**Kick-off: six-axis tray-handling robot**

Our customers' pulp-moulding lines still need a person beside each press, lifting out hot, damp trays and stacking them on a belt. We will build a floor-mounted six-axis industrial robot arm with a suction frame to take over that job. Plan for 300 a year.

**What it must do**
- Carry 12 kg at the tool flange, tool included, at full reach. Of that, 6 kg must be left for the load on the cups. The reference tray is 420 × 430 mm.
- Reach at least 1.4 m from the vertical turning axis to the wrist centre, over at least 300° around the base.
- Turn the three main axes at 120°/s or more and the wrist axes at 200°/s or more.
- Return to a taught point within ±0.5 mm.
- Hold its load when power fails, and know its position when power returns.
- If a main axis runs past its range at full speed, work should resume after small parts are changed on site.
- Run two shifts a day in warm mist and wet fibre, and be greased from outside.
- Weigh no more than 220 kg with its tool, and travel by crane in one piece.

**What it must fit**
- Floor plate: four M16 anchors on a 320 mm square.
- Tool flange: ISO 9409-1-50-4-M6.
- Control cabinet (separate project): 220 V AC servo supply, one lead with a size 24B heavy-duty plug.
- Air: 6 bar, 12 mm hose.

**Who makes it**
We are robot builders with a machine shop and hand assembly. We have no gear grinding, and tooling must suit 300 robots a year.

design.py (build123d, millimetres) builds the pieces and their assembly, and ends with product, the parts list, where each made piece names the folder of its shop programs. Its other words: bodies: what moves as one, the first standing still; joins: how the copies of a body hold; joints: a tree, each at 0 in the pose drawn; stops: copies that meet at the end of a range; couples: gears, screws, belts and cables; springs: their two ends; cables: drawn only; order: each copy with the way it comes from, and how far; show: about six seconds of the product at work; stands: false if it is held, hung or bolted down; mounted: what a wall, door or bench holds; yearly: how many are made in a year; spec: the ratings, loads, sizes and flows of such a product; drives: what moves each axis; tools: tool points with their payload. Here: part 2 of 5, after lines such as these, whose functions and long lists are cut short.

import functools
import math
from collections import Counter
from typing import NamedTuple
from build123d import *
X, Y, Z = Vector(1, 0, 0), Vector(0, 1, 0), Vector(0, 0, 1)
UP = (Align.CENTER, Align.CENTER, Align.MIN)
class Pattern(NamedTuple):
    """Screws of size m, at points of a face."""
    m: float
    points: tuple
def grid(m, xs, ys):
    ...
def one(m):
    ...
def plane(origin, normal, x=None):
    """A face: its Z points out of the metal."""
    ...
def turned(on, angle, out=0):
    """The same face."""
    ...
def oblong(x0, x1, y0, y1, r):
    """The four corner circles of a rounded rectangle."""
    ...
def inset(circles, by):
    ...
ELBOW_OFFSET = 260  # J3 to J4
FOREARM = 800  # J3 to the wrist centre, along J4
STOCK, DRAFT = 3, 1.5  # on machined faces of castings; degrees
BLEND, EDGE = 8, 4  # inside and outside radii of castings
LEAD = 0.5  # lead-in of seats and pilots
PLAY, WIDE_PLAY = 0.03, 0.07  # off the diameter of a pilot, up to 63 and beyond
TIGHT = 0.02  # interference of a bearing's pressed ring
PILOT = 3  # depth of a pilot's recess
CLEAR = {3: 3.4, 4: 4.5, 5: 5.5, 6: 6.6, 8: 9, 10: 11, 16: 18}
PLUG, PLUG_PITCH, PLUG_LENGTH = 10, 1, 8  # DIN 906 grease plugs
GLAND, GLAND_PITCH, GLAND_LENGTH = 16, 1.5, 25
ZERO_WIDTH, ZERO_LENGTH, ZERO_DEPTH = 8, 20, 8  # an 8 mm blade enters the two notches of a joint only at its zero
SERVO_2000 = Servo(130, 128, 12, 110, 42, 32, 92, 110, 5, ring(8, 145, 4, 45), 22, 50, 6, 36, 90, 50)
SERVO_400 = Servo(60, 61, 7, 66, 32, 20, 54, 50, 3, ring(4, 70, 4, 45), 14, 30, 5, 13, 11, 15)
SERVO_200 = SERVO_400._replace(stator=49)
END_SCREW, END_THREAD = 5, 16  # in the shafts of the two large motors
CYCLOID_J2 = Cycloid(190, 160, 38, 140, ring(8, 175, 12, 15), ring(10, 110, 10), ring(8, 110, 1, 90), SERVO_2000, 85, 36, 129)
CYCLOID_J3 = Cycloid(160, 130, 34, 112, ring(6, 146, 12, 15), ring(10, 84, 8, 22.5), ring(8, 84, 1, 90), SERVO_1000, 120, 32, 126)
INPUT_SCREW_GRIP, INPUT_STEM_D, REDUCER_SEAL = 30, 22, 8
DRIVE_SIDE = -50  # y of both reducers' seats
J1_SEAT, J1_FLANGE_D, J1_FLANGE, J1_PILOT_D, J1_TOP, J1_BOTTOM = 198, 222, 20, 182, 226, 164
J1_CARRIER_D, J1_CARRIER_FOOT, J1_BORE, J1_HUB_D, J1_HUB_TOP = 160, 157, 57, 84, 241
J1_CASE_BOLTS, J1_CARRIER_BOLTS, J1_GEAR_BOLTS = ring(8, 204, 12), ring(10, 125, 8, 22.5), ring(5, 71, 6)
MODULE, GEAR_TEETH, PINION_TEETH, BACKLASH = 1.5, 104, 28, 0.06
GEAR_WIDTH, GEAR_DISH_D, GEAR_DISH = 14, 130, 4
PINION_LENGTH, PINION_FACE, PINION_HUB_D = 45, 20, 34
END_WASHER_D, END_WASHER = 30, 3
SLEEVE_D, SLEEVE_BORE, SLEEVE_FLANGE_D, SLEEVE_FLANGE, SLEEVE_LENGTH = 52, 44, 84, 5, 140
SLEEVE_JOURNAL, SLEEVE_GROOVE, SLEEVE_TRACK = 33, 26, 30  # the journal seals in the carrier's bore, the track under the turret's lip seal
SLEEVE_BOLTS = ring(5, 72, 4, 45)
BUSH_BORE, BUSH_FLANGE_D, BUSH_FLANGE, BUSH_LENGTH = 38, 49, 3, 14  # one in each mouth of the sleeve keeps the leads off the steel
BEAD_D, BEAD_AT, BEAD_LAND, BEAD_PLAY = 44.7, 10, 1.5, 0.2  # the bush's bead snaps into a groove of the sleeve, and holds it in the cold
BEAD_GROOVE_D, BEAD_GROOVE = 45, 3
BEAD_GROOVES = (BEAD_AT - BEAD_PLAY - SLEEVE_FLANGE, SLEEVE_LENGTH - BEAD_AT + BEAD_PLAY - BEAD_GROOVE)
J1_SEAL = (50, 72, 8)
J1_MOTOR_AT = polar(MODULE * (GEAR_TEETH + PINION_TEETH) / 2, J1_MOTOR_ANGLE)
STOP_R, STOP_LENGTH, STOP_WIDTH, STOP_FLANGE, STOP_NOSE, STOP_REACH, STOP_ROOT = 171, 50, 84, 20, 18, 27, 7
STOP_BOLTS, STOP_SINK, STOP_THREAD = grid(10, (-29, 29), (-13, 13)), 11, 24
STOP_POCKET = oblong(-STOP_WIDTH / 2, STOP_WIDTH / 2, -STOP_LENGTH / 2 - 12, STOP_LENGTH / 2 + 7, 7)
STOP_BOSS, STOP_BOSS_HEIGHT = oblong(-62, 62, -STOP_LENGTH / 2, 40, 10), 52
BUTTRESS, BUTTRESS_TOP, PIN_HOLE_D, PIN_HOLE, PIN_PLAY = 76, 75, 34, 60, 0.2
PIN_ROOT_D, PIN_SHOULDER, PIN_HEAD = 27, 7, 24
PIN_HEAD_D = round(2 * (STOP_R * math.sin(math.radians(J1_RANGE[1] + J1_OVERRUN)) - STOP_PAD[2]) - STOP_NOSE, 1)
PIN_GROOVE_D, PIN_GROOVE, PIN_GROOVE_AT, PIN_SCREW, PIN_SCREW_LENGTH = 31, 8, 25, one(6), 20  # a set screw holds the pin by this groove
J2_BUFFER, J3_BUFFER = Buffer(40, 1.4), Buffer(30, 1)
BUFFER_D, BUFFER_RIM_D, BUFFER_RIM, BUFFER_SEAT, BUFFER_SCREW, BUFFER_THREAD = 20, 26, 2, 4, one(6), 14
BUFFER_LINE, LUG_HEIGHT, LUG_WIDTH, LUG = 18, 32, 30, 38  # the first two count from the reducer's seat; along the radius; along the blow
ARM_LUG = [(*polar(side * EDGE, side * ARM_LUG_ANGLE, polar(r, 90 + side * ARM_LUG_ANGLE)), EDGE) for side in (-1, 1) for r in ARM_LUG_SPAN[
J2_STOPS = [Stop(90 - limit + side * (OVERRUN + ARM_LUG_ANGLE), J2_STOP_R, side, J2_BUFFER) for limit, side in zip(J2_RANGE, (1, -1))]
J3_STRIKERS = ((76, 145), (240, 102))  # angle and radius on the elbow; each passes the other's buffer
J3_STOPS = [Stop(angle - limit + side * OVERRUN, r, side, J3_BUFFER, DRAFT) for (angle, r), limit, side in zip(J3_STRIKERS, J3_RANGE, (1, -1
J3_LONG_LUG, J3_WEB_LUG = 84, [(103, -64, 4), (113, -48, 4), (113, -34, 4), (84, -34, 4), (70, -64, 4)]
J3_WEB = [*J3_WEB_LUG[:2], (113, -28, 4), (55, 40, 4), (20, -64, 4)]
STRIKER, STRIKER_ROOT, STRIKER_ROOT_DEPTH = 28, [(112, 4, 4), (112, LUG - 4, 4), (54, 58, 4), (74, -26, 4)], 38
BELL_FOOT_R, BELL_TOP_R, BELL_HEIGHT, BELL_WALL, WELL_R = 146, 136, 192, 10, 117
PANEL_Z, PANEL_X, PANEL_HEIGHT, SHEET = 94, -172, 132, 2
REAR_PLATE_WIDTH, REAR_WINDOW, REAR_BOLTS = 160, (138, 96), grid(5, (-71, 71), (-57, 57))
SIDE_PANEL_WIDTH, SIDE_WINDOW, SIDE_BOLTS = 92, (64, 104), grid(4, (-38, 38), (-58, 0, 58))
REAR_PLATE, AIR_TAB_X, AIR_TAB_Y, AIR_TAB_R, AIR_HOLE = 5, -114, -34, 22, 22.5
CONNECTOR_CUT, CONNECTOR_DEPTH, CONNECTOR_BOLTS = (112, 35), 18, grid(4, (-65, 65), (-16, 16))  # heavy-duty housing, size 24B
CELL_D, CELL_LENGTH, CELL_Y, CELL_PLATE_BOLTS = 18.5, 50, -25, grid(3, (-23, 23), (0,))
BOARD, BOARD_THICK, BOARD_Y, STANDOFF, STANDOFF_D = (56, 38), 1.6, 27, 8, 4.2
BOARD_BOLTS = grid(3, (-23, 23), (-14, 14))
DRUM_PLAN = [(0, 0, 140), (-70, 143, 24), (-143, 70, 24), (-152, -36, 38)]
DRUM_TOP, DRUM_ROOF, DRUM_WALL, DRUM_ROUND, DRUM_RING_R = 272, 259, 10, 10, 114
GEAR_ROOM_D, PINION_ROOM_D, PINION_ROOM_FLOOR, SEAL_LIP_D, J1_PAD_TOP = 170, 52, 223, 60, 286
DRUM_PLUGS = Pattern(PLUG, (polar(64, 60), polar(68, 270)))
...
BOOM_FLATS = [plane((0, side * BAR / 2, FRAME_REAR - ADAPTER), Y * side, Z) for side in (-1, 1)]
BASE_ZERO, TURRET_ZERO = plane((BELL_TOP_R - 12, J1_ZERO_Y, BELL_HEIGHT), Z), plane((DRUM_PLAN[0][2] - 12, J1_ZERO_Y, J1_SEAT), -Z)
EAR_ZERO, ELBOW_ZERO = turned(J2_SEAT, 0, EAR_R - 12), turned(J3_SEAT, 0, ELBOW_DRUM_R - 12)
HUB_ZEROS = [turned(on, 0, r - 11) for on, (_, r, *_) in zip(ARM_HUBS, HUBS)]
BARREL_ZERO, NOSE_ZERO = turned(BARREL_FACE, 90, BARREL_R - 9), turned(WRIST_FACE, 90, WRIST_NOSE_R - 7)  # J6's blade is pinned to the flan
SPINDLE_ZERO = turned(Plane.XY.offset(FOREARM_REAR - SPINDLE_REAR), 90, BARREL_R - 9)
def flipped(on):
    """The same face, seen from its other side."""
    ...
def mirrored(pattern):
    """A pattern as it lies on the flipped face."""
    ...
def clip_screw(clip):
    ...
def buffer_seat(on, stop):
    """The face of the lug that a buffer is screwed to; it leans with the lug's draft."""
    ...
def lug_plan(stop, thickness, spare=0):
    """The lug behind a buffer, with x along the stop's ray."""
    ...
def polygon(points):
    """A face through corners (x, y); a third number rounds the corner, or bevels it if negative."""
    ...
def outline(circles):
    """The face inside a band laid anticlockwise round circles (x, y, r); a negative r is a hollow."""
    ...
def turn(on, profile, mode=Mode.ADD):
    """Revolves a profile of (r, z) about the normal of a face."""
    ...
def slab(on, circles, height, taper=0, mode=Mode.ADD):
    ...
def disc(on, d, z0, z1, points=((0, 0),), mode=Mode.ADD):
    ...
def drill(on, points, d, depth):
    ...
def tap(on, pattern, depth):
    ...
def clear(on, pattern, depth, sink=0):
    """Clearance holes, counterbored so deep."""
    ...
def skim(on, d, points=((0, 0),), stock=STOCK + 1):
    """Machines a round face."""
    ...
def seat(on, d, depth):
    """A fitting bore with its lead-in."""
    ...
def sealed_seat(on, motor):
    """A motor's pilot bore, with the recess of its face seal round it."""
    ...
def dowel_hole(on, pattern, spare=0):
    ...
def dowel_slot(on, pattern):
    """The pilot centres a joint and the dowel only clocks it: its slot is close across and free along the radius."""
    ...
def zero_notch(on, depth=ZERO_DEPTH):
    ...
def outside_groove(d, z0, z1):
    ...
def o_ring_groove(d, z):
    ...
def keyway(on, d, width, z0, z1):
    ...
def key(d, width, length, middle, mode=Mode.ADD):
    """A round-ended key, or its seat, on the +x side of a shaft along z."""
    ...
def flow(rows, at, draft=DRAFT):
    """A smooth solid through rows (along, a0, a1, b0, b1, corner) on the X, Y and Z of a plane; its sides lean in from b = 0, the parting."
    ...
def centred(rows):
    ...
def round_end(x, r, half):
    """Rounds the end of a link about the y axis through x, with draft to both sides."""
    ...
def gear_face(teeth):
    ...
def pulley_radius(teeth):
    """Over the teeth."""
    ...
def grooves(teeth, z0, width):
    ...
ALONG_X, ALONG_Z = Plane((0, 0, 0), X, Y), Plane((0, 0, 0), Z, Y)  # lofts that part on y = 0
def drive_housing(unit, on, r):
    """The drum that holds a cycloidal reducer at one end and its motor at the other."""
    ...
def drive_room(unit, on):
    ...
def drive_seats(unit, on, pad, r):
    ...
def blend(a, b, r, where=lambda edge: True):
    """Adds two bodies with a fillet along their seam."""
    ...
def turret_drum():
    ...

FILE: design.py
@functools.cache
def turret_skin():
    inner, back = plane((0, WING_BACK, 0), -Y), plane((0, J2_PAD.origin.Y - 7, 0), -Y)
    with BuildPart() as ear:
        drive_housing(CYCLOID_J2, J2_SEAT, EAR_R)
    with BuildPart() as wing:
        slab(inner, WING, WING_BACK - WING_FACE)
        slab(inner, WING_WINDOW, WING_BACK - WING_FACE, mode=Mode.SUBTRACT)
        fillet(wing.edges().filter_by(Plane.XZ), EDGE)
    with BuildPart() as neck:
        slab(back, NECK, back.origin.Y - WING_FACE - 3)
        fillet(neck.edges().filter_by(Plane.XZ), EDGE + 2)
    with BuildPart() as skin:
        blend(turret_drum(), wing.part, EDGE + 1)
        blend(turret_drum(), neck.part, EDGE + 1)
        blend(ear.part, neck.part, BLEND, lambda edge: edge.center().Y > WING_FACE + 4)
        slab(plane((0, WING_BACK, 0), -Y), NECK_POCKET, WING_BACK - J2_PAD.origin.Y - STOCK, mode=Mode.SUBTRACT)
        for stop in J2_STOPS:
            slab(turned(J2_SEAT, stop.angle).offset(-10), lug_plan(stop, LUG, 4), 10 + LUG_HEIGHT)
        slab(TURRET_STOP.offset(STOCK), STOP_BOSS, -STOP_BOSS_HEIGHT - STOCK, DRAFT)
        slab(TURRET_CLIP, TURRET_CLIP_PAD, -10)
    return skin.part


@functools.cache
def turret_room():
    with BuildPart() as room:
        slab(Plane.XY.offset(J1_SEAT - 10), inset(DRUM_PLAN, DRUM_WALL + 1), DRUM_ROOF - J1_SEAT + 10)
        fillet(room.edges().group_by(Axis.Z)[-1], 5)
        disc(Plane.XY, 2 * DRUM_RING_R, 0, DRUM_TOP, mode=Mode.SUBTRACT)
        disc(Plane.XY, PINION_ROOM_D + 22, 0, DRUM_TOP, [J1_MOTOR_AT], Mode.SUBTRACT)
        slab(Plane.XY, oblong(80, 160, -54, 40, 5), DRUM_TOP, mode=Mode.SUBTRACT)
        slab(TURRET_STOP.offset(10), STOP_BOSS, -DRUM_TOP, mode=Mode.SUBTRACT)
        turn(Plane.XY, [(0, J1_SEAT - 10), (J1_PILOT_D / 2 - STOCK, J1_SEAT - 10), (J1_PILOT_D / 2 - STOCK, J1_TOP + 2), (GEAR_ROOM_D / 2, J1_TOP + 6), (GEAR_ROOM_D / 2, DRUM_ROOF, 4),
                        (SEAL_LIP_D / 2, DRUM_ROOF), (SEAL_LIP_D / 2, DRUM_TOP + 13), (0, DRUM_TOP + 13)])
        slab(Plane.XY.offset(J1_TOP + 6), NECK_CORE, DRUM_ROOF - J1_TOP - 6)
        disc(J1_PAD, PINION_ROOM_D, PINION_ROOM_FLOOR - J1_PAD_TOP, 10)
        drive_room(CYCLOID_J2, J2_SEAT)
    return room.part


def make_turret():
    with BuildPart() as turret:
        add(turret_skin())
        add(turret_room(), mode=Mode.SUBTRACT)
        split(bisect_by=Plane.XY.offset(J1_SEAT))
        seat(TURRET_FOOT, J1_PILOT_D, J1_TOP - J1_SEAT + 2)
        tap(TURRET_FOOT, J1_CASE_BOLTS, 18)
        slab(J1_PAD, oblong(-70, 70, -70, 70, 14), STOCK + 1, mode=Mode.SUBTRACT)
        sealed_seat(J1_PAD, SERVO_2000)
        tap(J1_PAD, SERVO_2000.bolts, 16)
        seat(TURRET_ROOF, J1_SEAL[1], J1_SEAL[2] + 1)
        tap(TURRET_DECK, DRUM_PLUGS, DRUM_TOP - DRUM_ROOF)
        drive_seats(CYCLOID_J2, J2_SEAT, J2_PAD, EAR_R)
        for stop in J2_STOPS:
            tap(buffer_seat(J2_SEAT, stop), BUFFER_SCREW, BUFFER_THREAD)
        slab(TURRET_STOP, STOP_POCKET, -STOP_FLANGE, mode=Mode.SUBTRACT)
        tap(TURRET_STOP.offset(-STOP_FLANGE), STOP_BOLTS, STOP_THREAD)
        drill(TURRET_DRAIN, [(0, 0)], PLUG - PLUG_PITCH, DRAIN_DEPTH)
        tap(TURRET_DRAIN.offset(STOCK), one(PLUG), PLUG_LENGTH + 2 * STOCK)
        zero_notch(TURRET_ZERO, 2 * ZERO_DEPTH)
        zero_notch(EAR_ZERO)
        tap(TURRET_CONDUIT, CONDUIT_PLATE_BOLTS, 12)
        tap(TURRET_CLIP, clip_screw(CLIP_35), 12)
    return turret.part


@functools.cache
def upper_arm_skin():
    with BuildPart() as skin:
        add(flow([(z, -a, a, ARM_PARTING - inner, ARM_PARTING - outer, r) for z, a, inner, outer, r in BEAM], Plane((0, ARM_PARTING, 0), Z, -Y)))
        for z, r, outer, _, _ in HUBS:
            turn(plane((0, 0, z), Y, -Z), [(0, outer), (r - 1, outer, 9), (r, ARM_PARTING), (r - 1, HUB_FACE - 1, 3), (r - 6, HUB_FACE - 0.5), (r - 6.5, HUB_FACE + STOCK), (0, HUB_FACE + STOCK)])
        parting, tip = DRIVE_SIDE - ARM_PARTING, BUFFER_LINE - BUFFER_RIM_D / 2
        lugs = [(0, ARM_LUG, tip), (J3_STOPS[1].angle, inset(J3_WEB, -1), LUG_HEIGHT + 4),
                (J3_STOPS[0].angle, lug_plan(J3_STOPS[0], J3_LONG_LUG), tip), (J3_STOPS[1].angle, J3_WEB_LUG, tip)]
        for on, (angle, plan, end) in zip((ARM_J2, ARM_J3, ARM_J3, ARM_J3), lugs):
            for height in (end - parting, STOCK):
                slab(turned(on, angle).offset(parting), inset(plan, (BUFFER_LINE - parting) * math.tan(LEAN)), height, DRAFT)
    return skin.part


def mouths():
    """Each hub's dish runs out into the tunnel."""
    return [[(0, z, dish), *((way * side * (MOUTH_HALF - MOUTH_R), mouth - way * MOUTH_R, MOUTH_R) for side in (1, -1))] for (z, _, _, dish, _), mouth, way in zip(HUBS, MOUTHS, (1, -1))]


@functools.cache
def upper_arm_room():
    floor = plane((0, HUB_FLOOR - STOCK, 0), -Y)
    with BuildPart() as room:
        slab(Plane.XY.offset(MOUTHS[0] - 30), TUNNEL, MOUTHS[1] - MOUTHS[0] + 60)
        for mouth in mouths():
            slab(floor, mouth, 100)
        for on in ARM_CLIP_SEATS:
            slab(on.offset(-20), oblong(-12, 50, -ARM_CLIP_BOSS_D / 2 + 3, ARM_CLIP_BOSS_D / 2 - 3, 8), 20, mode=Mode.SUBTRACT)
    return room.part


def make_upper_arm():
    with BuildPart() as arm:
        add(upper_arm_skin())
        add(upper_arm_room(), mode=Mode.SUBTRACT)
        for hub, zero, (z, r, _, dish, unit) in zip(ARM_HUBS, HUB_ZEROS, HUBS):
            skim(hub, 2 * r)
            seat(hub, unit.output_d, PILOT)
            dowel_slot(hub.offset(-PILOT), mirrored(unit.dowel))
            zero_notch(zero)
            floor = plane((0, HUB_FLOOR, z), -Y)
            skim(floor, 2 * dish - 4)
            clear(floor, unit.output_bolts, HUB_FACE - HUB_FLOOR)
        for stop in J3_STOPS:
            tap(buffer_seat(ARM_J3, stop).offset(1), BUFFER_SCREW, BUFFER_THREAD + 1)
        tap(ARM_FLANK, ARM_HOLES, ARM_WALL)
        for on in ARM_CLIP_SEATS:
            tap(on, clip_screw(CLIP_35), ARM_CLIP_THREAD)
    return arm.part


@functools.cache
def elbow_skin():
    with BuildPart() as skin:
        add(flow(ELBOW_NECK, ALONG_Z))
        drive_housing(CYCLOID_J3, J3_SEAT, ELBOW_DRUM_R)
        fillet(skin.edges(Select.NEW), BLEND - 2)
        turn(plane((0, 0, ELBOW_OFFSET), X, Z), [(0, BARREL_REAR - 12), (BARREL_REAR_R, BARREL_REAR - 12), (BARREL_R, BARREL_FRONT + STOCK), (0, BARREL_FRONT + STOCK)])
        fillet(skin.edges(Select.NEW), BLEND + 2)
        slab(PAN_FACE.offset(-20), PAN, 21, mode=Mode.SUBTRACT)
        with BuildPart(mode=Mode.PRIVATE) as pan:
            slab(PAN_FACE.offset(-STOCK), PAN, PAN_FRONT - BARREL_REAR + STOCK)
            fillet(pan.edges().group_by(Axis.X)[-1], 6)
        add(pan.part)
        half = CONDUIT_FLANGE / 2 + 2
        slab(ELBOW_INLET.offset(-22), oblong(-half, half, -half, half, 8), 22 + STOCK, DRAFT)
        slab(SOCKET_FACE.offset(-27), SOCKET_PLATE_EDGE, 27 + STOCK)
        for (angle, r), stop in zip(J3_STRIKERS, J3_STOPS):
            slab(turned(J3_SEAT, angle).offset(-12), oblong(r - STRIKER / 2, r + STRIKER / 2, *sorted((0, -stop.side * LUG)), EDGE), 12 + LUG_HEIGHT)
        slab(turned(J3_SEAT, J3_STRIKERS[1][0]).offset(-2 - STRIKER_ROOT_DEPTH), STRIKER_ROOT, STRIKER_ROOT_DEPTH)
    return skin.part


@functools.cache
def elbow_room():
    with BuildPart() as room:
        slab(PAN_FACE.offset(-10), inset(PAN, RIM), PAN_FLOOR - BARREL_REAR + 10 - STOCK)
        disc(PAN_FACE, RIM_BOSS_D, -10, PAN_FLOOR, PAN_BOLTS.points, Mode.SUBTRACT)
        slab(PAN_FACE, PAN_WAY, PAN_FLOOR - BARREL_REAR + 4)
        slab(J4_PAD.offset(-15), J4_WINDOW, 25)
        turn(plane((0, 0, ELBOW_OFFSET), X), [(0, BARREL_REAR), (J4_WAIST_D / 2 - STOCK, BARREL_REAR), (J4_WAIST_D / 2 - STOCK, J4_SEAT + 20), (BARREL_ROOM_D / 2, J4_SEAT + J4_WAIST),
                                              (BARREL_ROOM_D / 2, BARREL_FRONT + 10), (0, BARREL_FRONT + 10)])
        add(flow(NECK_ROOM, ALONG_Z))
        extrude(plane((0, NECK_RIB_SIDES[1], 0), -Y) * polygon(NECK_RIB), amount=NECK_RIB_SIDES[1] - NECK_RIB_SIDES[0], mode=Mode.SUBTRACT)
        with BuildPart() as sump:
            slab(plane((0, NECK_SUMP_SIDES[1], 0), -Y), NECK_SUMP, NECK_SUMP_SIDES[1] - NECK_SUMP_SIDES[0])
            fillet(sump.edges().filter_by(Plane.XZ), EDGE)
        slab(SOCKET_FACE.offset(-20), HAND_HOLE, 30)
        slab(SOCKET_FACE.offset(-28), inset(HAND_HOLE, 6), 14)
        drive_room(CYCLOID_J3, J3_SEAT)
    return room.part

def make_elbow_housing():
    with BuildPart() as elbow:
        add(elbow_skin())
        add(elbow_room(), mode=Mode.SUBTRACT)
        drive_seats(CYCLOID_J3, J3_SEAT, J3_PAD, ELBOW_DRUM_R)
        slab(PAN_FACE.offset(-STOCK - 1), inset(PAN, -1), STOCK + 1, mode=Mode.SUBTRACT)
        tap(flipped(PAN_FACE), mirrored(PAN_BOLTS), 10)
        skim(J4_RING, WAVE_D, stock=J4_SEAT - BARREL_REAR)
        drill(J4_RING, [(0, 0)], J4_WAIST_D, J4_WAIST)
        tap(J4_RING, WAVE_CASE_BOLTS, 10)
        skim(POST_SEAT, POST_SPOT, GUARD_POSTS.points)
        tap(POST_SEAT, GUARD_POSTS, POST_STUD + 2)
        slab(J4_PAD, J4_SEAT_EDGE, STOCK + 1, mode=Mode.SUBTRACT)
        tap(J4_PAD, MOTOR_PLATE_BOLTS, PAN_FRONT - PAN_FLOOR)
        skim(BARREL_FACE, 2 * BARREL_REAR_R)
        seat(BARREL_FACE, J4_BEARING[1] - TIGHT, J4_BEARING[2] + J4_SEAL[2] + 2)
        slab(ELBOW_INLET, oblong(-30, 30, -30, 30, 8), STOCK + 1, mode=Mode.SUBTRACT)
        drill(ELBOW_INLET, [(0, 0)], CONDUIT_HOLE, 24)
        tap(ELBOW_INLET, CONDUIT_BOLTS, 9)
        slab(SOCKET_FACE, inset(SOCKET_PLATE_EDGE, -1), STOCK + 1, mode=Mode.SUBTRACT)
        tap(SOCKET_FACE, SOCKET_PLATE_BOLTS, 9)
        zero_notch(ELBOW_ZERO)
        zero_notch(BARREL_ZERO)
        skim(ELBOW_CLIP_SEAT, CLIP_SPOT_D)
        tap(ELBOW_CLIP_SEAT, clip_screw(CLIP_12), 9)
    return elbow.part


@functools.cache
def forearm_skin():
    with BuildPart() as skin:
        add(flow(centred(FOREARM_ROWS), ALONG_X))
        round_end(FOREARM, FORK_R, FORK_HALF + 2 * STOCK)
        turn(plane((FOREARM_REAR, 0, 0), X, Z), [(0, -STOCK), (BARREL_R, -STOCK), (BARREL_R, FOREARM_COLLAR, 20), (BARREL_R - 7, FOREARM_COLLAR + 20), (0, FOREARM_COLLAR + 20)])
    return skin.part


@functools.cache
def forearm_room():
    with BuildPart() as room:
        for on in COVER_SEATS:
            floor = on.offset(BAY_FLOOR - FORK_HALF)
            slab(floor, inset(SIDE_COVER_EDGE, RIM), 30)
            disc(floor, RIM_BOSS_D, 0, 30, SIDE_COVER_BOLTS.points, Mode.SUBTRACT)
            disc(floor, 2 * CHEEK_PAD_R, 0, CHEEK - BAY_FLOOR, [(FOREARM, 0)], Mode.SUBTRACT)
        for on in (J5_PAD, J6_PAD):
            slab(on.offset(BAY_FLOOR - BAY_SEAT), MOTOR_SEAT_EDGE, BAY_SEAT - BAY_FLOOR + STOCK, mode=Mode.SUBTRACT)
        add(flow(centred(FOREARM_ROOM), ALONG_X))
        disc(FOREARM_FACE, FOREARM_BORE - 2, -24, 10)
        slab(J5_PAD.offset(-2 * BAY_SEAT - 5), MOTOR_WINDOW, 2 * BAY_SEAT + 10)
        slab(J6_PAD.offset(-20), MOTOR_WINDOW, 25)
        slab(Plane.XY.offset(-90), oblong(SLOT_END, FOREARM + 90, -SLOT_HALF, SLOT_HALF, 14), 180)
        disc(J5_RING, J5_BEARING[1] - 2 * STOCK, -BAY_SEAT - FORK_HALF, FORK_HALF - BAY_SEAT)
    return room.part


def make_forearm():
    with BuildPart() as forearm:
        add(forearm_skin())
        add(forearm_room(), mode=Mode.SUBTRACT)
        for on in (*COVER_SEATS, FOREARM_FACE):
            split(bisect_by=on, keep=Keep.BOTTOM)
        seat(FOREARM_FACE, SPINDLE_SPIGOT_D, PILOT + 1)
        tap(FOREARM_FACE, SPINDLE_BOLTS, 15)
        dowel_slot(FOREARM_FACE, SPINDLE_DOWEL)
        for on in COVER_SEATS:
            tap(on, SIDE_COVER_BOLTS, 10)
            clear(on, TOOLING_HOLES, FORK_HALF)
        for on in (J5_PAD, J6_PAD):
            slab(on, inset(MOTOR_SEAT_EDGE, -1), STOCK + 1, mode=Mode.SUBTRACT)
            tap(on, MOTOR_PLATE_BOLTS, 14)
        skim(J5_RING, WAVE_D, stock=FORK_HALF - BAY_SEAT)
        drill(J5_RING, [(0, 0)], WAVE_OUTPUT_D + 2, BAY_SEAT - SLOT_HALF)
        tap(J5_RING, WAVE_CASE_BOLTS, BAY_SEAT - SLOT_HALF)
        seat(J5_SUPPORT, J5_BEARING[1], CHEEK - SLOT_HALF)
        drill(J5_SUPPORT, J5_ZERO.points, J5_ZERO.m, CHEEK - SLOT_HALF)
        tap(WRIST_CLIP_SEAT.offset(1), clip_screw(CLIP_18), 10)
        skim(FOREARM_CLIP_SEAT, CLIP_SPOT_D)
        tap(FOREARM_CLIP_SEAT, clip_screw(CLIP_12), 12)
        skim(FOREARM_GLAND_SEAT, GLAND_SPOT_D)
        tap(FOREARM_GLAND_SEAT, one(GLAND), 12)
    return forearm.part


@functools.cache
def wrist_skin():
    with BuildPart() as skin:
        add(flow([(-x, -over, under, -b, b, r) for x, under, over, b, r in WRIST_ROWS[::-1]], ALONG_X))
        round_end(0, WRIST_R, WRIST_SIDE)
        mirror(about=Plane.YZ, mode=Mode.REPLACE)
        for on in (WRIST_LEFT, WRIST_RIGHT):
            turn(on, [(0, -12), (WRIST_BOSS_D / 2 + 0.5, -12), (WRIST_BOSS_D / 2, STOCK), (0, STOCK)])
        turn(plane((0, 0, 0), X, Z), [(0, WRIST_NOSE - 12), (WRIST_NOSE_R - 9, WRIST_NOSE - 12), (WRIST_NOSE_R, WRIST_NOSE + 4, 16), (WRIST_NOSE_R, WRIST_FRONT - 3, 3), (WRIST_NOSE_R - 6, WRIST_FRONT + STOCK), (0, WRIST_FRONT + STOCK)])
    return skin.part


@functools.cache
def wrist_room():
    with BuildPart() as room:
        slab(plane((0, GEAR_CASE, 0), -Y), oblong(-40, GEAR_CASE, -40, 40, 28), 2 * GEAR_CASE)
        fillet(room.edges().filter_by(Plane.XZ), 5)
        for circles in HUMP_ROOMS:
            slab(plane((0, HUMP_ROOM_HALF, 0), -Y), circles, 2 * HUMP_ROOM_HALF)
        bore = CARTRIDGE_NOSE_D / 2 - STOCK
        disc(WRIST_RIGHT, 2 * bore, -WRIST_SIDE, 10)
        turn(plane((0, 0, 0), X), [(0, 0), (bore, 0), (bore, WRIST_SIDE + STOCK), (CARTRIDGE_ROOM_D / 2 - STOCK, WRIST_SIDE + STOCK), (CARTRIDGE_ROOM_D / 2 - STOCK, J6_SEAT + STOCK),
                                   (WAVE_20_D / 2 - STOCK, J6_SEAT + STOCK), (WAVE_20_D / 2 - STOCK, WRIST_FRONT + 10), (0, WRIST_FRONT + 10)])
    return room.part


def make_wrist_housing():
    with BuildPart() as wrist:
        add(wrist_skin())
        add(wrist_room(), mode=Mode.SUBTRACT)
        for on in (WRIST_LEFT, WRIST_RIGHT):
            skim(on, WRIST_BOSS_D + 4)
        split(bisect_by=WRIST_FACE, keep=Keep.BOTTOM)
        seat(WRIST_LEFT, WAVE_SPIGOT_D, PILOT + 1)
        tap(WRIST_LEFT, WAVE_OUTPUT_BOLTS, 11)
        dowel_slot(WRIST_LEFT, WAVE_DOWEL)
        dowel_hole(WRIST_RIGHT, J5_ZERO, STOCK)
        zero_notch(NOSE_ZERO)
        skim(WRIST_PORTS[1], FILLER_SPOT_D, stock=10)
        seat(WRIST_FACE, WAVE_20_D, WRIST_FRONT - J6_SEAT)
        drill(J6_RING, [(0, 0)], CARTRIDGE_ROOM_D, J6_SEAT - WRIST_SIDE)
        tap(J6_RING, WAVE_20_CASE_BOLTS, 10)
        for on in (WRIST_RIGHT, J6_CARTRIDGE):
            seat(on, CARTRIDGE_NOSE_D, WRIST_SIDE - GEAR_CASE + 6)
            tap(on, CARTRIDGE_BOLTS, 12)
        for on, depth in zip(WRIST_PORTS, WRIST_PORT_DEPTHS):
            tap(on.offset(1), one(PLUG), depth)
    return wrist.part


# ---- Covers


def hollow_cover(room, pattern, edge, height, corner=0):
    """Each screw's head lies in a notch that is open to the side; the wall runs round it, and meets the shell with this inside radius."""
    rim, notches = outline(edge).outer_wire(), []
    for point in pattern.points:
        out = Vector(point) + (rim.closest_points(Vector(point))[0] - Vector(point)).normalized() * NOTCH_D
        notches.append([(*point, NOTCH_D / 2), (out.X, out.Y, NOTCH_D / 2)])
    with BuildPart(mode=Mode.PRIVATE) as hollow:
        add(room)
        for notch in notches:
            slab(Plane.XY, inset(notch, 0.5 - COVER_WALL), height, -DRAFT, Mode.SUBTRACT)
            if corner:
                fillet([e for e in hollow.edges(Select.NEW) if e.bounding_box().max.Z > LEAD], corner)
    add(hollow.part, mode=Mode.SUBTRACT)
    for notch in notches:
        slab(Plane.XY.offset(COVER_FOOT), notch, height, -DRAFT, Mode.SUBTRACT)
    clear(Plane.XY.offset(COVER_FOOT), pattern, COVER_FOOT)


def side_cover_body(wall):
    top = SIDE_COVER_HEIGHT - wall
    with BuildPart() as body:
        slab(Plane.XY, inset(SIDE_COVER_EDGE, wall - 1), top, 3)
        ramp = [(RAMP_TO - 20, RAMP_LOW - 2 - wall), (RAMP_FROM, top - 0.01, 300), (FOREARM + 90, top - 0.01), (FOREARM + 90, 40), (RAMP_TO - 20, 40)]
        extrude(Plane.XZ * polygon(ramp), amount=100, both=True, mode=Mode.SUBTRACT)
        fillet([e for e in body.edges() if e.bounding_box().min.Z > 0.5 and abs(e.tangent_at(0.5).Y) < 0.999 or e.bounding_box().min.Z > 0.5 and e.geom_type != GeomType.LINE], SIDE_COVER_ROUND - wall)
    return body.part


def make_side_cover():
    with BuildPart() as cover:
        add(side_cover_body(0))
        hollow_cover(side_cover_body(COVER_WALL), SIDE_COVER_BOLTS, SIDE_COVER_EDGE, SIDE_COVER_HEIGHT, COVER_WALL / 2)
        slots(top(COVER_FOOT), SIDE_COVER_BOLTS.points[::3], SIDE_COVER_SLOT, CLEAR[SIDE_COVER_BOLTS.m], COVER_FOOT)
    return cover.part


def back_cover_body(wall):
    with BuildPart() as body:
        slab(Plane.XY, inset(BACK_COVER_EDGE, wall), COVER_SKIRT)
        slab(top(COVER_SKIRT), inset(BACK_COVER_EDGE, wall), BACK_COVER - COVER_SKIRT - wall, BACK_COVER_TAPER)
        fillet(body.edges().group_by(Axis.Z)[-1], BACK_COVER_ROUND - wall)
    return body.part


def make_back_cover():
    with BuildPart() as cover:
        add(back_cover_body(0))
        hollow_cover(back_cover_body(COVER_WALL), mirrored(PAN_BOLTS), BACK_COVER_EDGE, BACK_COVER)
    return cover.part


# ---- Turned pieces: profiles of (r, z), anticlockwise from the bore at the lower end; a negative third number is a chamfer


def fit(d):
    """Radius of a pilot that enters a bore of diameter d."""
    return (d - (PLAY if d <= 63 else WIDE_PLAY)) / 2


SLEEVE_PROFILE = [(SLEEVE_BORE / 2, -SLEEVE_FLANGE, -LEAD), (SLEEVE_FLANGE_D / 2, -SLEEVE_FLANGE, -LEAD), (SLEEVE_FLANGE_D / 2, 0, -LEAD), (fit(J1_BORE), 0), (fit(J1_BORE), SLEEVE_JOURNAL, -1),
                  (SLEEVE_D / 2, SLEEVE_JOURNAL), (SLEEVE_D / 2, SLEEVE_LENGTH - SLEEVE_TRACK), (J1_SEAL[0] / 2, SLEEVE_LENGTH - SLEEVE_TRACK), (J1_SEAL[0] / 2, SLEEVE_LENGTH, -1.2), (SLEEVE_BORE / 2, SLEEVE_LENGTH, -LEAD)]
GEAR_TIP_R, PINION_TIP_R = MODULE * (GEAR_TEETH / 2 + 1), MODULE * (PINION_TEETH / 2 + 1)
GEAR_PROFILE = [(J1_BORE / 2, PILOT), (J1_HUB_D / 2, PILOT), (J1_HUB_D / 2, 0, -LEAD), (GEAR_TIP_R, 0), (GEAR_TIP_R, GEAR_WIDTH), (GEAR_DISH_D / 2 + GEAR_DISH, GEAR_WIDTH),
                (GEAR_DISH_D / 2, GEAR_WIDTH - GEAR_DISH), (J1_BORE / 2, GEAR_WIDTH - GEAR_DISH, -LEAD)]
PINION_PROFILE = [(SERVO_2000.shaft_d / 2, 0, -LEAD), (PINION_HUB_D / 2, 0, -LEAD), (PINION_HUB_D / 2, PINION_LENGTH - PINION_FACE), (PINION_TIP_R, PINION_LENGTH - PINION_FACE),
                  (PINION_TIP_R, PINION_LENGTH), (SERVO_2000.shaft_d / 2, PINION_LENGTH, -LEAD)]
BUSH_SEAT_D = SLEEVE_BORE + 0.08
BUSH_PROFILE = [(BUSH_BORE / 2, -BUSH_FLANGE, -2), (BUSH_FLANGE_D / 2, -BUSH_FLANGE, -LEAD), (BUSH_FLANGE_D / 2, 0), (BUSH_SEAT_D / 2, 0), (BUSH_SEAT_D / 2, BEAD_AT),
                (BEAD_D / 2, BEAD_AT), (BEAD_D / 2, BEAD_AT + BEAD_LAND), (SLEEVE_BORE / 2 - LEAD, BUSH_LENGTH), (BUSH_BORE / 2, BUSH_LENGTH, -1)]
RIM_BACK, RIM_FRONT, LINER_SEAT = SPINDLE_RIM - SPINDLE_REAR, FOREARM_REAR - SPINDLE_REAR, PILOT + LEAD + LINER_FLANGE
JOURNAL_R = (J4_BEARING[0] - PLAY) / 2
SPINDLE_PROFILE = [(SPINDLE_BORE / 2, LINER_SEAT), (LINER_FLANGE_D / 2, LINER_SEAT), (LINER_FLANGE_D / 2, PILOT + LEAD, -LEAD), (WAVE_SPIGOT_D / 2, PILOT + LEAD), (WAVE_SPIGOT_D / 2, 0, -LEAD),
                   (SPINDLE_BODY_D / 2, 0, -1), (SPINDLE_BODY_D / 2, RIM_BACK - SPINDLE_JOURNAL - 3), (JOURNAL_R, RIM_BACK - SPINDLE_JOURNAL), (JOURNAL_R, RIM_BACK),
                   (BARREL_R, RIM_BACK, -1.5), (BARREL_R, RIM_FRONT, -1.5), (fit(SPINDLE_SPIGOT_D), RIM_FRONT), (fit(SPINDLE_SPIGOT_D), RIM_FRONT + PILOT, -LEAD),
                   (SPINDLE_BODY_D / 2 - 7, RIM_FRONT + PILOT, -2), (SPINDLE_BODY_D / 2 - 7, 34), (SPINDLE_BORE / 2, 20)]
LINER_PROFILE = [(LINER_BORE / 2, 0, -1.5), (LINER_FLANGE_D / 2 + 0.04, 0, -LEAD), (LINER_FLANGE_D / 2 + 0.04, LINER_FLANGE), (LINER_D / 2, LINER_FLANGE), (LINER_D / 2, LINER_LENGTH, -LEAD), (LINER_BORE / 2, LINER_LENGTH, -1)]
J4_PULLEY_WIDTH = J4_PULLEY_HUB + J4_PULLEY_FACE
J4_PULLEY_PROFILE = [(WAVE_BORE / 2, PILOT), (WAVE_HUB_D / 2, PILOT), (WAVE_HUB_D / 2, 0, -LEAD), (J4_PULLEY_HUB_D / 2, 0, -LEAD), (J4_PULLEY_HUB_D / 2, J4_PULLEY_HUB),
                     (pulley_radius(J4_PULLEY_TEETH), J4_PULLEY_HUB), (pulley_radius(J4_PULLEY_TEETH), J4_PULLEY_WIDTH), (WAVE_HUB_D / 2, J4_PULLEY_WIDTH, -LEAD),
                     (WAVE_HUB_D / 2, J4_PULLEY_WIDTH - J4_PULLEY_SINK), (WAVE_BORE / 2, J4_PULLEY_WIDTH - J4_PULLEY_SINK, -LEAD)]
CARTRIDGE_R, SHAFT_SEAL_FLOOR = (J5_BEARING[0] + TIGHT) / 2, CARTRIDGE_END - SHAFT_SEAL[2]
CARTRIDGE_PROFILE = [(CARTRIDGE_LIP_D / 2, GEAR_CASE), (fit(CARTRIDGE_NOSE_D), GEAR_CASE, -LEAD), (fit(CARTRIDGE_NOSE_D), WRIST_SIDE), (CARTRIDGE_R, WRIST_SIDE, -LEAD), (CARTRIDGE_R, CHEEK),
                     (CARTRIDGE_FLANGE_D / 2, CHEEK), (CARTRIDGE_FLANGE_D / 2, CARTRIDGE_END, -LEAD), (SHAFT_SEAL[1] / 2, CARTRIDGE_END, -LEAD), (SHAFT_SEAL[1] / 2, SHAFT_SEAL_FLOOR),
                     (SHAFT_BEARING[1] / 2, SHAFT_SEAL_FLOOR, -0.3), (SHAFT_BEARING[1] / 2, SHAFT_BEARINGS[0]), (CARTRIDGE_LIP_D / 2, SHAFT_BEARINGS[0])]
CIRCLIP_AT, SHAFT_R = SHAFT_BEARINGS[1] + SHAFT_BEARING[2], (SHAFT_BEARING[0] + TIGHT / 2) / 2
SHAFT_PROFILE = [(0, MITRE_FRONT + 1), (fit(MITRE_BORE), MITRE_FRONT + 1, -LEAD), (fit(MITRE_BORE), MITRE_BACK + SHIM[2]), (SHAFT_R, MITRE_BACK + SHIM[2], -LEAD), (SHAFT_R, SHAFT_BEARINGS[0] + SHAFT_BEARING[2]),
                 (SHAFT_COLLAR_D / 2, SHAFT_BEARINGS[0] + SHAFT_BEARING[2]), (SHAFT_COLLAR_D / 2, SHAFT_BEARINGS[1]), (SHAFT_R, SHAFT_BEARINGS[1]), (SHAFT_R, SHAFT_STEP, -0.3),
                 (fit(SERVO_200.shaft_d), SHAFT_STEP), (fit(SERVO_200.shaft_d), SHAFT_END, -LEAD), (0, SHAFT_END)]
FLANGE_PROFILE = [(0, PILOT - FLANGE_LENGTH), (WAVE_20_SPIGOT_D / 2, PILOT - FLANGE_LENGTH), (WAVE_20_SPIGOT_D / 2, -FLANGE_LENGTH, -LEAD), (J6_SEAL[0] / 2, -FLANGE_LENGTH, -1.5), (J6_SEAL[0] / 2, -FLANGE_PILOT, -LEAD),
                  (fit(FLANGE_PILOT_D), -FLANGE_PILOT), (fit(FLANGE_PILOT_D), 0, -LEAD), (FLANGE_RECESS_D / 2, 0, -LEAD), (FLANGE_RECESS_D / 2, -FLANGE_RECESS), (0, -FLANGE_RECESS)]
ADAPTER_PROFILE = [(0, -PILOT), (fit(FLANGE_RECESS_D), -PILOT, -LEAD), (fit(FLANGE_RECESS_D), 0), (ADAPTER_D / 2, 0, -1), (ADAPTER_D / 2, ADAPTER, -LEAD), (fit(BOOM_BORE), ADAPTER),
                   (fit(BOOM_BORE), ADAPTER + PILOT, -LEAD), (0, ADAPTER + PILOT)]
BOOM_LENGTH, BOOM_ROOT = FRAME_REAR - BAR / 2 - ADAPTER, BOOM_STEP - ADAPTER
BOOM_PROFILE = [(0, BOOM_HOLLOW), (BOOM_D / 2 - BOOM_WALL, BOOM_HOLLOW), (BOOM_D / 2 - BOOM_WALL, BOOM_ROOT - BOOM_WALL), (BOOM_ROOT_D / 2 - BOOM_WALL, BOOM_ROOT - BOOM_WALL), (BOOM_ROOT_D / 2 - BOOM_WALL, PILOT + 1),
                (BOOM_BORE / 2, PILOT + 1), (BOOM_BORE / 2, 0, -LEAD), (ADAPTER_D / 2, 0, -LEAD), (ADAPTER_D / 2, BOOM_FLANGE, -1), (BOOM_ROOT_D / 2, BOOM_FLANGE, -1),
                (BOOM_ROOT_D / 2, BOOM_ROOT), (BOOM_D / 2, BOOM_ROOT + 6), (BOOM_D / 2, BOOM_LENGTH, -1), (0, BOOM_LENGTH)]
TONGUE_CUT = oblong(-BAR / 2 - TONGUE, -5, -32, 32, 7)


def top(z):
    return Plane.XY.offset(z)


def bottom(z=0):
    return plane((0, 0, z), -Z)


def make_j1_sleeve():
    with BuildPart() as sleeve:
        turn(Plane.XY, SLEEVE_PROFILE)
        o_ring_groove(J1_BORE, SLEEVE_GROOVE)
        for z in BEAD_GROOVES:
            disc(Plane.XY, BEAD_GROOVE_D, z, z + BEAD_GROOVE, mode=Mode.SUBTRACT)
        clear(Plane.XY, SLEEVE_BOLTS, SLEEVE_FLANGE)
    return sleeve.part


def make_centre_gear():
    with BuildPart() as gear:
        extrude(gear_face(GEAR_TEETH), amount=GEAR_WIDTH)
        turn(Plane.XY, [(0, 0), (J1_BORE / 2, 0), *GEAR_PROFILE[:4:-1], (0, GEAR_WIDTH)], Mode.SUBTRACT)
        seat(bottom(), J1_HUB_D, PILOT)
        clear(top(GEAR_WIDTH), J1_GEAR_BOLTS, GEAR_WIDTH)
    return gear.part


def make_j1_pinion():
    with BuildPart() as pinion:
        extrude(top(PINION_LENGTH - PINION_FACE) * gear_face(PINION_TEETH), amount=PINION_FACE)
        turn(Plane.XY, [(0, 0), PINION_PROFILE[1], PINION_PROFILE[2], (0, PINION_LENGTH - PINION_FACE)])
        for on in (top(PINION_LENGTH), bottom()):
            seat(on, SERVO_2000.shaft_d, PINION_LENGTH / 2)
        keyway(Plane.XY, SERVO_2000.shaft_d, SERVO_2000.key, 0, PINION_LENGTH)
    return pinion.part


def make_sleeve_bush():
    with BuildPart() as bush:
        turn(Plane.XY, BUSH_PROFILE)
    return bush.part


def make_j4_spindle():
    with BuildPart() as spindle:
        turn(Plane.XY, SPINDLE_PROFILE)
        tap(bottom(), WAVE_OUTPUT_BOLTS, 11)
        clear(bottom(RIM_BACK), SPINDLE_BOLTS, RIM_FRONT - RIM_BACK, SPINDLE_SINK)
        dowel_slot(bottom(), WAVE_DOWEL)
        dowel_hole(top(RIM_FRONT), SPINDLE_DOWEL)
        zero_notch(SPINDLE_ZERO, RIM_FRONT - RIM_BACK)
    return spindle.part


def make_j4_liner():
    with BuildPart() as liner:
        turn(Plane.XY, LINER_PROFILE)
    return liner.part


def make_j4_pulley():
    with BuildPart() as pulley:
        turn(Plane.XY, J4_PULLEY_PROFILE)
        grooves(J4_PULLEY_TEETH, J4_PULLEY_HUB, J4_PULLEY_FACE)
        clear(top(J4_PULLEY_WIDTH), WAVE_HUB_BOLTS, J4_PULLEY_WIDTH)
    return pulley.part


def make_cartridge():
    with BuildPart() as cartridge:
        turn(Plane.XY, CARTRIDGE_PROFILE)
        o_ring_groove(CARTRIDGE_NOSE_D, CARTRIDGE_GROOVE)
        disc(Plane.XY, CIRCLIP_GROOVE_D, CIRCLIP_AT, CIRCLIP_AT + CIRCLIP_GROOVE, mode=Mode.SUBTRACT)
        clear(top(CARTRIDGE_END), CARTRIDGE_BOLTS, CARTRIDGE_END - WRIST_SIDE, CARTRIDGE_SINK)
    return cartridge.part


def make_mitre_shaft():
    with BuildPart() as shaft:
        turn(Plane.XY, SHAFT_PROFILE)
        for d, size in zip((MITRE_BORE, SERVO_200.shaft_d), SHAFT_KEYS):
            key(d, *size, Mode.SUBTRACT)
    return shaft.part


def make_tool_flange():
    with BuildPart() as flange:
        turn(Plane.XY, FLANGE_PROFILE)
        clear(Plane.XY, WAVE_20_OUTPUT_BOLTS, FLANGE_LENGTH, FLANGE_SINK)
        tap(Plane.XY, FLANGE_BOLTS, 12)
        dowel_hole(Plane.XY, FLANGE_DOWEL)
        dowel_slot(bottom(PILOT - FLANGE_LENGTH), WAVE_20_DOWEL)
    return flange.part


def make_tool_adapter():
    with BuildPart() as adapter:
        turn(Plane.XY, ADAPTER_PROFILE)
        clear(top(ADAPTER + PILOT), FLANGE_BOLTS, ADAPTER + PILOT, ADAPTER_SINK + PILOT)
        tap(top(ADAPTER), BOOM_BOLTS, ADAPTER)
        dowel_hole(top(ADAPTER), BOOM_DOWEL)
        dowel_slot(bottom(), mirrored(FLANGE_DOWEL))
    return adapter.part


def make_boom():
    with BuildPart() as boom:
        turn(Plane.XY, BOOM_PROFILE)
        clear(top(BOOM_FLANGE), BOOM_BOLTS, BOOM_FLANGE)
        dowel_slot(bottom(), mirrored(BOOM_DOWEL))
        for on in BOOM_FLATS:
            slab(on, TONGUE_CUT, BOOM_D, mode=Mode.SUBTRACT)
            tap(on, TONGUE_BOLTS, TONGUE_THREAD)
    return boom.part


# ---- Milled and sawn pieces


def both_sides(half):
    """An outline from its corners on the +y side, given along x."""
    return [(x, -y, r) for x, y, r in half] + half[::-1]


STOP_HALF = [(fit(STOP_WIDTH), -STOP_FLANGE, -1), (fit(STOP_WIDTH), 0, -1), (STOP_NOSE / 2, 0, STOP_ROOT), (STOP_NOSE / 2, STOP_REACH, -LEAD)]
STOP_SECTION = STOP_HALF + [(-x, z, r) for x, z, r in STOP_HALF[::-1]]

def make_stop_block():
    with BuildPart() as block:
        extrude(Plane.XZ * polygon(STOP_SECTION), amount=STOP_LENGTH / 2, both=True)
        clear(Plane.XY, STOP_BOLTS, STOP_FLANGE, STOP_SINK)
    return block.part


PIN_SHANK_D, PIN_LENGTH = PIN_HOLE_D - PIN_PLAY, PIN_HOLE + BELL_HEIGHT - BUTTRESS_TOP
PIN_PROFILE = [(0, 0), (PIN_SHANK_D / 2, 0, -1), (PIN_SHANK_D / 2, PIN_HOLE), (PIN_ROOT_D / 2, PIN_HOLE + PIN_SHOULDER), (PIN_HEAD_D / 2, PIN_LENGTH - PIN_HEAD), (PIN_HEAD_D / 2, PIN_LENGTH, -1), (0, PIN_LENGTH)]


def make_stop_pin():
    """Turned from normalised bar of 360 to 440 MPa; bright drawn bar is too hard to bend."""
    with BuildPart() as pin:
        turn(Plane.XY, PIN_PROFILE)
        outside_groove(PIN_GROOVE_D, PIN_GROOVE_AT - PIN_GROOVE / 2, PIN_GROOVE_AT + PIN_GROOVE / 2)
    return pin.part


def buffer_profile(size):
    hole, r, rim, neck = CLEAR[BUFFER_SCREW.m] / 2, BUFFER_D / 2, BUFFER_RIM_D / 2, size.length - BUFFER_RIM
    return [(hole, 0), (r, 0, -LEAD), (r, neck, -LEAD), (rim, neck, -LEAD), (rim, size.length, -LEAD), (r - size.wall, size.length, -LEAD), (r - size.wall, BUFFER_SEAT, -LEAD), (hole, BUFFER_SEAT)]


def make_buffer(size=J2_BUFFER):
    """Turned from normalised bar of 360 to 440 MPa; bright drawn bar is too hard to fold."""
    with BuildPart() as buffer:
        turn(Plane.XY, buffer_profile(size))
    return buffer.part


def make_j3_buffer():
    return make_buffer(J3_BUFFER)


CORNER_PLAN = [(-CORNER_OUT, -CORNER_OUT, CORNER_ROUND), (CORNER_IN, -CORNER_OUT), (CORNER_IN, CORNER_IN, -10), (-CORNER_OUT, CORNER_IN)]
CORNER_BACKS = (plane((-CORNER_OUT, 0, 0), -X), plane((0, -CORNER_OUT, 0), -Y))


def make_corner_block():
    with BuildPart() as block:
        extrude(polygon(CORNER_PLAN), amount=CORNER_HEIGHT / 2, both=True)
        for on in CORNER_BACKS:
            clear(on, one(8), CORNER_OUT + CORNER_IN, CORNER_OUT + CORNER_IN - CORNER_GRIP)
    return block.part


BAR_SLOT_HALF = [(BAR / 2, BAR_SLOT / 2), (BAR / 2 - BAR_LIP, BAR_SLOT / 2), (BAR / 2 - BAR_LIP, 8.2), (9.9, 8.2), (6, 4.3)]
BAR_SIDE = [*((x, -y) for x, y in BAR_SLOT_HALF), *BAR_SLOT_HALF[::-1], (BAR / 2, BAR / 2, 2)]
BAR_SECTION = [(x * c - y * s, x * s + y * c, *r) for c, s in ((1, 0), (0, 1), (-1, 0), (0, -1)) for x, y, *r in BAR_SIDE]
SIDE_BAR, CROSS_BAR, SPINE, BAR_THREAD = FRAME_FRONT - FRAME_REAR - 2 * CORNER_IN, 2 * (FRAME_HALF - CORNER_IN), FRAME_FRONT - FRAME_REAR - BAR, 18
BAR_FLANK, KEY_HOLE = plane((BAR / 2, 0, 0), X, Z), 6.6


def frame_bar(length, key_hole=False):
    with BuildPart() as bar:
        extrude(polygon(BAR_SECTION), amount=length / 2, both=True)
        drill(top(length / 2), [(0, 0)], BAR_CORE, length)
        drill(top(length / 2), BAR_PORTS.points, BAR_PORTS.m, length)
        for on in (top(length / 2), bottom(-length / 2)):
            tap(on, one(8), BAR_THREAD)
        if key_hole:  # for the hexagon key of the spine's screw
            drill(BAR_FLANK, [(0, 0)], KEY_HOLE, BAR)
    return bar.part


def make_side_bar():
    return frame_bar(SIDE_BAR)


def make_front_bar():
    return frame_bar(CROSS_BAR, True)


def make_rear_bar():
    return frame_bar(CROSS_BAR)


def make_spine():
    return frame_bar(SPINE)


# ---- Sheet pieces


def shifted(pattern, x=0, y=0):
    return Pattern(pattern.m, tuple((u + x, v + y) for u, v in pattern.points))


def slots(on, points, length, width, depth):
    with BuildSketch(on) as cuts:
        with Locations(*points):
            SlotOverall(length, width)
    extrude(cuts.sketch, amount=-depth, mode=Mode.SUBTRACT)


def make_end_washer():
    with BuildPart() as washer:
        disc(Plane.XY, END_WASHER_D, 0, END_WASHER)
        clear(top(END_WASHER), one(END_SCREW), END_WASHER)
    return washer.part


def make_connector_plate():
    w, h, (cut_w, cut_h) = REAR_PLATE_WIDTH / 2, PANEL_HEIGHT / 2, CONNECTOR_CUT
    tab, low, high = AIR_TAB_X - AIR_TAB_R, AIR_TAB_Y - AIR_TAB_R, AIR_TAB_Y + AIR_TAB_R
    with BuildPart() as plate:
        extrude(polygon([(-w, -h, 5), (w, -h, 5), (w, h, 5), (-w, h, 5), (-w, high, 4), (tab, high, 16), (tab, low, 16), (-w, low, 4)]), amount=REAR_PLATE)
        slab(Plane.XY, oblong(-cut_w / 2, cut_w / 2, -cut_h / 2, cut_h / 2, 3), REAR_PLATE, mode=Mode.SUBTRACT)
        clear(top(REAR_PLATE), REAR_BOLTS, REAR_PLATE)
        drill(top(REAR_PLATE), [(AIR_TAB_X, AIR_TAB_Y)], AIR_HOLE, REAR_PLATE)
        tap(top(REAR_PLATE), CONNECTOR_BOLTS, REAR_PLATE)
    return plate.part


STANDOFFS = shifted(BOARD_BOLTS, y=BOARD_Y).points + shifted(CELL_PLATE_BOLTS, y=CELL_Y).points


def make_battery_panel():
    with BuildPart() as panel:
        slab(Plane.XY, oblong(-SIDE_PANEL_WIDTH / 2, SIDE_PANEL_WIDTH / 2, -PANEL_HEIGHT / 2, PANEL_HEIGHT / 2, 5), SHEET)
        clear(top(SHEET), SIDE_BOLTS, SHEET)
        drill(top(SHEET), STANDOFFS, STANDOFF_D, SHEET)
    return panel.part


def make_battery_bracket():
    ear, w, h = CELL_PLATE_BOLTS.points[1][0] + 5, CELL_D, CELL_LENGTH / 2 - 3
    half = [(w, -h, 2), (w, -7, 2), (ear, -7, 4), (ear, 7, 4), (w, 7, 2), (w, h, 2)]
    with BuildPart() as bracket:
        extrude(polygon(half + [(-x, -y, r) for x, y, r in half]), amount=SHEET)
        clear(top(SHEET), CELL_PLATE_BOLTS, SHEET)
    return bracket.part


def make_conduit_plate():
    with BuildPart() as plate:
        slab(Plane.XY, CONDUIT_PLATE_EDGE, CONDUIT_PLATE)
        drill(top(CONDUIT_PLATE), [(0, 0)], CONDUIT_HOLE, CONDUIT_PLATE)
        clear(top(CONDUIT_PLATE), CONDUIT_PLATE_BOLTS, CONDUIT_PLATE)
        tap(top(CONDUIT_PLATE), CONDUIT_BOLTS, CONDUIT_PLATE)
    return plate.part


def make_socket_plate():
    with BuildPart() as plate:
        slab(Plane.XY, SOCKET_PLATE_EDGE, SOCKET_PLATE)
        clear(top(SOCKET_PLATE), SOCKET_PLATE_BOLTS, SOCKET_PLATE)
        for at, (thread, _) in SOCKETS:
            drill(top(SOCKET_PLATE), [at], thread + 0.5, SOCKET_PLATE)
    return plate.part


def make_pulley_guard():
    with BuildPart() as guard:
        slab(Plane.XY, GUARD_EDGE, SHEET)
        clear(top(SHEET), GUARD_POSTS, SHEET)
        drill(top(SHEET), [(0, 0)], GROMMET_HOLE, SHEET)
        with Locations(*WRIST_SOCKETS):
            Box(*WRIST_SOCKET_CUT, SHEET, align=UP, mode=Mode.SUBTRACT)
    return guard.part


def make_motor_plate():
    with BuildPart() as plate:
        slab(Plane.XY, MOTOR_PLATE_EDGE, MOTOR_PLATE)
        drill(top(MOTOR_PLATE), [(0, 0)], SERVO_400.pilot_d, MOTOR_PLATE)
        slots(top(MOTOR_PLATE), shifted(MOTOR_PLATE_BOLTS, MOTOR_SLOT / 2 - BELT_TAKE_UP).points, CLEAR[MOTOR_PLATE_BOLTS.m] + MOTOR_SLOT, CLEAR[MOTOR_PLATE_BOLTS.m], MOTOR_PLATE)
        tap(top(MOTOR_PLATE), SERVO_400.bolts, MOTOR_PLATE)
        drill(top(MOTOR_PLATE), MOTOR_PLATE_EYE.points, MOTOR_PLATE_EYE.m, MOTOR_PLATE)
    return plate.part


RAIL_BOLTS = grid(6, (FRAME_REAR, FRAME_FRONT), (0,))


def make_cup_rail():
    middle = (FRAME_REAR + FRAME_FRONT) / 2
    half = FRAME_FRONT - middle + BAR / 2
    with BuildPart() as rail:
        slab(Plane.XY, oblong(-half, half, -RAIL_WIDTH / 2, RAIL_WIDTH / 2, 4), RAIL)
        clear(top(RAIL), shifted(RAIL_BOLTS, -middle), RAIL)
        slots(top(RAIL), [(x - middle, 0) for x in CUPS], RAIL_SLOT, STEM_D + 0.5, RAIL)
    return rail.part


VALVE_THREADS = Pattern(4, shifted(EJECTOR_BOLTS, EJECTOR_X).points + shifted(MANIFOLD_BOLTS, MANIFOLD_X).points)


def make_valve_plate():
    with BuildPart() as plate:
        extrude(polygon(both_sides(VALVE_PLATE_HALF)), amount=VALVE_PLATE)
        clear(top(VALVE_PLATE), VALVE_PLATE_BOLTS, VALVE_PLATE)
        tap(top(VALVE_PLATE), VALVE_THREADS, VALVE_PLATE)
    return plate.part


def make_boom_plate():
    """Two of them clamp the boom's tongue, the rear bar and the spine."""
    w = BAR / 2 - 1
    half = [(1 - BAR / 2 - TONGUE, BOOM_PLATE_TAIL, 3), (-w, BOOM_PLATE_TAIL, 4), (-w, BOOM_PLATE_ARM, 4), (w, BOOM_PLATE_ARM, 4), (w, w, 8), (BOOM_PLATE_REACH, w, 4)]
    with BuildPart() as plate:
        extrude(polygon(both_sides(half)), amount=BOOM_PLATE)
        for bolts in (TONGUE_BOLTS, CROSS_BOLTS, SPINE_BOLTS):
            clear(top(BOOM_PLATE), bolts, BOOM_PLATE)
    return plate.part


def make_battery_board():
    with BuildPart() as board:
        Box(*BOARD, BOARD_THICK, align=UP)
        drill(top(BOARD_THICK), BOARD_BOLTS.points, 3.2, BOARD_THICK)
    return board.part


# ---- Bought: servo motors; windings, magnets and bearings are not drawn


def octagon(motor):
    a, cut = motor.frame / 2, motor.frame - motor.corner / math.sqrt(2)
    return polygon([(a, -a, -cut), (a, a, -cut), (-a, a, -cut), (-a, -a, -cut)])


def socket_face(motor, which):
    x, z = motor.sockets[which]
    return plane((x, 0, z), X, Y)


def plug_sizes(motor, which):
    """Diameter, height of the outlet and its reach; the encoder's plug is the smaller."""
    share = 0.85 if which else 1
    return motor.plug_d * share, motor.plug_rise * (share if motor.frame > 60 else 1), motor.plug_reach * share


def socket(motor, which):
    d, rise, _ = plug_sizes(motor, which)
    disc(socket_face(motor, which), d, -3, rise / 5)
    disc(socket_face(motor, which), 0.7 * d, 0, rise / 2.2)


def make_servo_stator(motor):
    a, bore, neck = motor.frame / 2, 0.27 * motor.frame, motor.shaft_d / 2 + 2.05
    with BuildPart() as stator:
        slab(top(-motor.flange), oblong(-a, a, -a, a, motor.frame / 12), motor.flange)
        extrude(top(-motor.stator) * octagon(motor), amount=motor.stator - motor.flange)
        turn(Plane.XY, [(0, 0), (fit(motor.pilot_d), 0), (fit(motor.pilot_d), motor.pilot, -LEAD), (0, motor.pilot)])
        turn(Plane.XY, [(0, -motor.stator), (neck, -motor.stator), (neck, 10 - motor.stator), (bore, 10 - motor.stator), (bore, -motor.flange), (neck, -motor.flange), (neck, motor.pilot), (0, motor.pilot)], Mode.SUBTRACT)
        clear(Plane.XY, motor.bolts, motor.flange)
        socket(motor, 0)
    return stator.part


def make_servo_rotor(motor):
    r, neck, drum, brake = fit(motor.shaft_d), motor.shaft_d / 2 + 2, 0.27 * motor.frame - 0.5, -motor.stator - motor.brake / 2
    end = -motor.stator - motor.brake - motor.encoder / 3
    with BuildPart() as rotor:
        turn(Plane.XY, [(0, end), (drum - 2, end), (drum - 2, end + 2), (neck, end + 2), (neck, brake - 2), (drum, brake - 2), (drum, brake + 2), (neck, brake + 2), (neck, 10.1 - motor.stator),
                        (drum, 10.1 - motor.stator), (drum, -motor.flange - 0.1), (neck, -motor.flange - 0.1), (neck, motor.shoulder), (r, motor.shoulder), (r, motor.shaft, -LEAD), (0, motor.shaft)])
        key(motor.shaft_d, motor.key, motor.shaft - 14, motor.shaft / 2 + 5)
        if motor.frame > 60:
            tap(top(motor.shaft), one(END_SCREW), END_THREAD)
    return rotor.part


def make_servo_brake(motor):
    middle = -motor.stator - motor.brake / 2
    with BuildPart() as brake:
        extrude(top(-motor.stator - motor.brake) * octagon(motor), amount=motor.brake)
        chamfer(brake.edges().group_by(Axis.Z)[0], 2)
        drill(top(-motor.stator), [(0, 0)], motor.shaft_d + 6, motor.brake)
        disc(Plane.XY, 0.54 * motor.frame + 2, middle - 2.3, middle + 2.3, mode=Mode.SUBTRACT)
    return brake.part


def make_servo_encoder(motor):
    front, r = -motor.stator - motor.brake, motor.cap_d / 2
    with BuildPart() as encoder:
        turn(Plane.XY, [(0, front - motor.encoder), (r, front - motor.encoder, 3), (r, front), (r - 4, front), (r - 4, front - motor.encoder / 3 - 1), (0, front - motor.encoder / 3 - 1)])
        socket(motor, 1)
    return encoder.part


def make_servo_plug(motor, which):
    on, (d, rise, reach) = socket_face(motor, which), plug_sizes(motor, which)
    with BuildPart() as plug:
        turn(on, [(0.35 * d, rise / 5), (d / 2, rise / 5, -LEAD), (d / 2, rise / 2), (0.43 * d, rise / 2 + 1), (0.43 * d, rise + 0.45 * d, 0.25 * d), (0, rise + 0.45 * d), (0, rise / 2.2), (0.35 * d, rise / 2.2)])
        turn(Plane(on.origin + X * rise, Z, Y), [(0, 0), (0.36 * d, 0), (0.36 * d, 0.6 * reach), (0.42 * d, 0.6 * reach), (0.42 * d, reach, -1), (0, reach)])
    return plug.part


# ---- Bought: reducers; their teeth, rollers and seals are not drawn


def make_j1_case():
    r, bore, low, high = fit(J1_PILOT_D), J1_CARRIER_D / 2 + 0.3, J1_BOTTOM - J1_SEAT, J1_TOP - J1_SEAT
    with BuildPart() as case:
        turn(Plane.XY, [(bore, low), (r, low, -1), (r, -J1_FLANGE), (J1_FLANGE_D / 2, -J1_FLANGE, -1), (J1_FLANGE_D / 2, 0, -1), (r, 0), (r, high, -1), (bore, high), (bore, 8), (bore - 8, 8), (bore - 8, -16), (bore, -16)])
        o_ring_groove(J1_PILOT_D, REDUCER_SEAL)
        clear(Plane.XY, J1_CASE_BOLTS, J1_FLANGE)
    return case.part
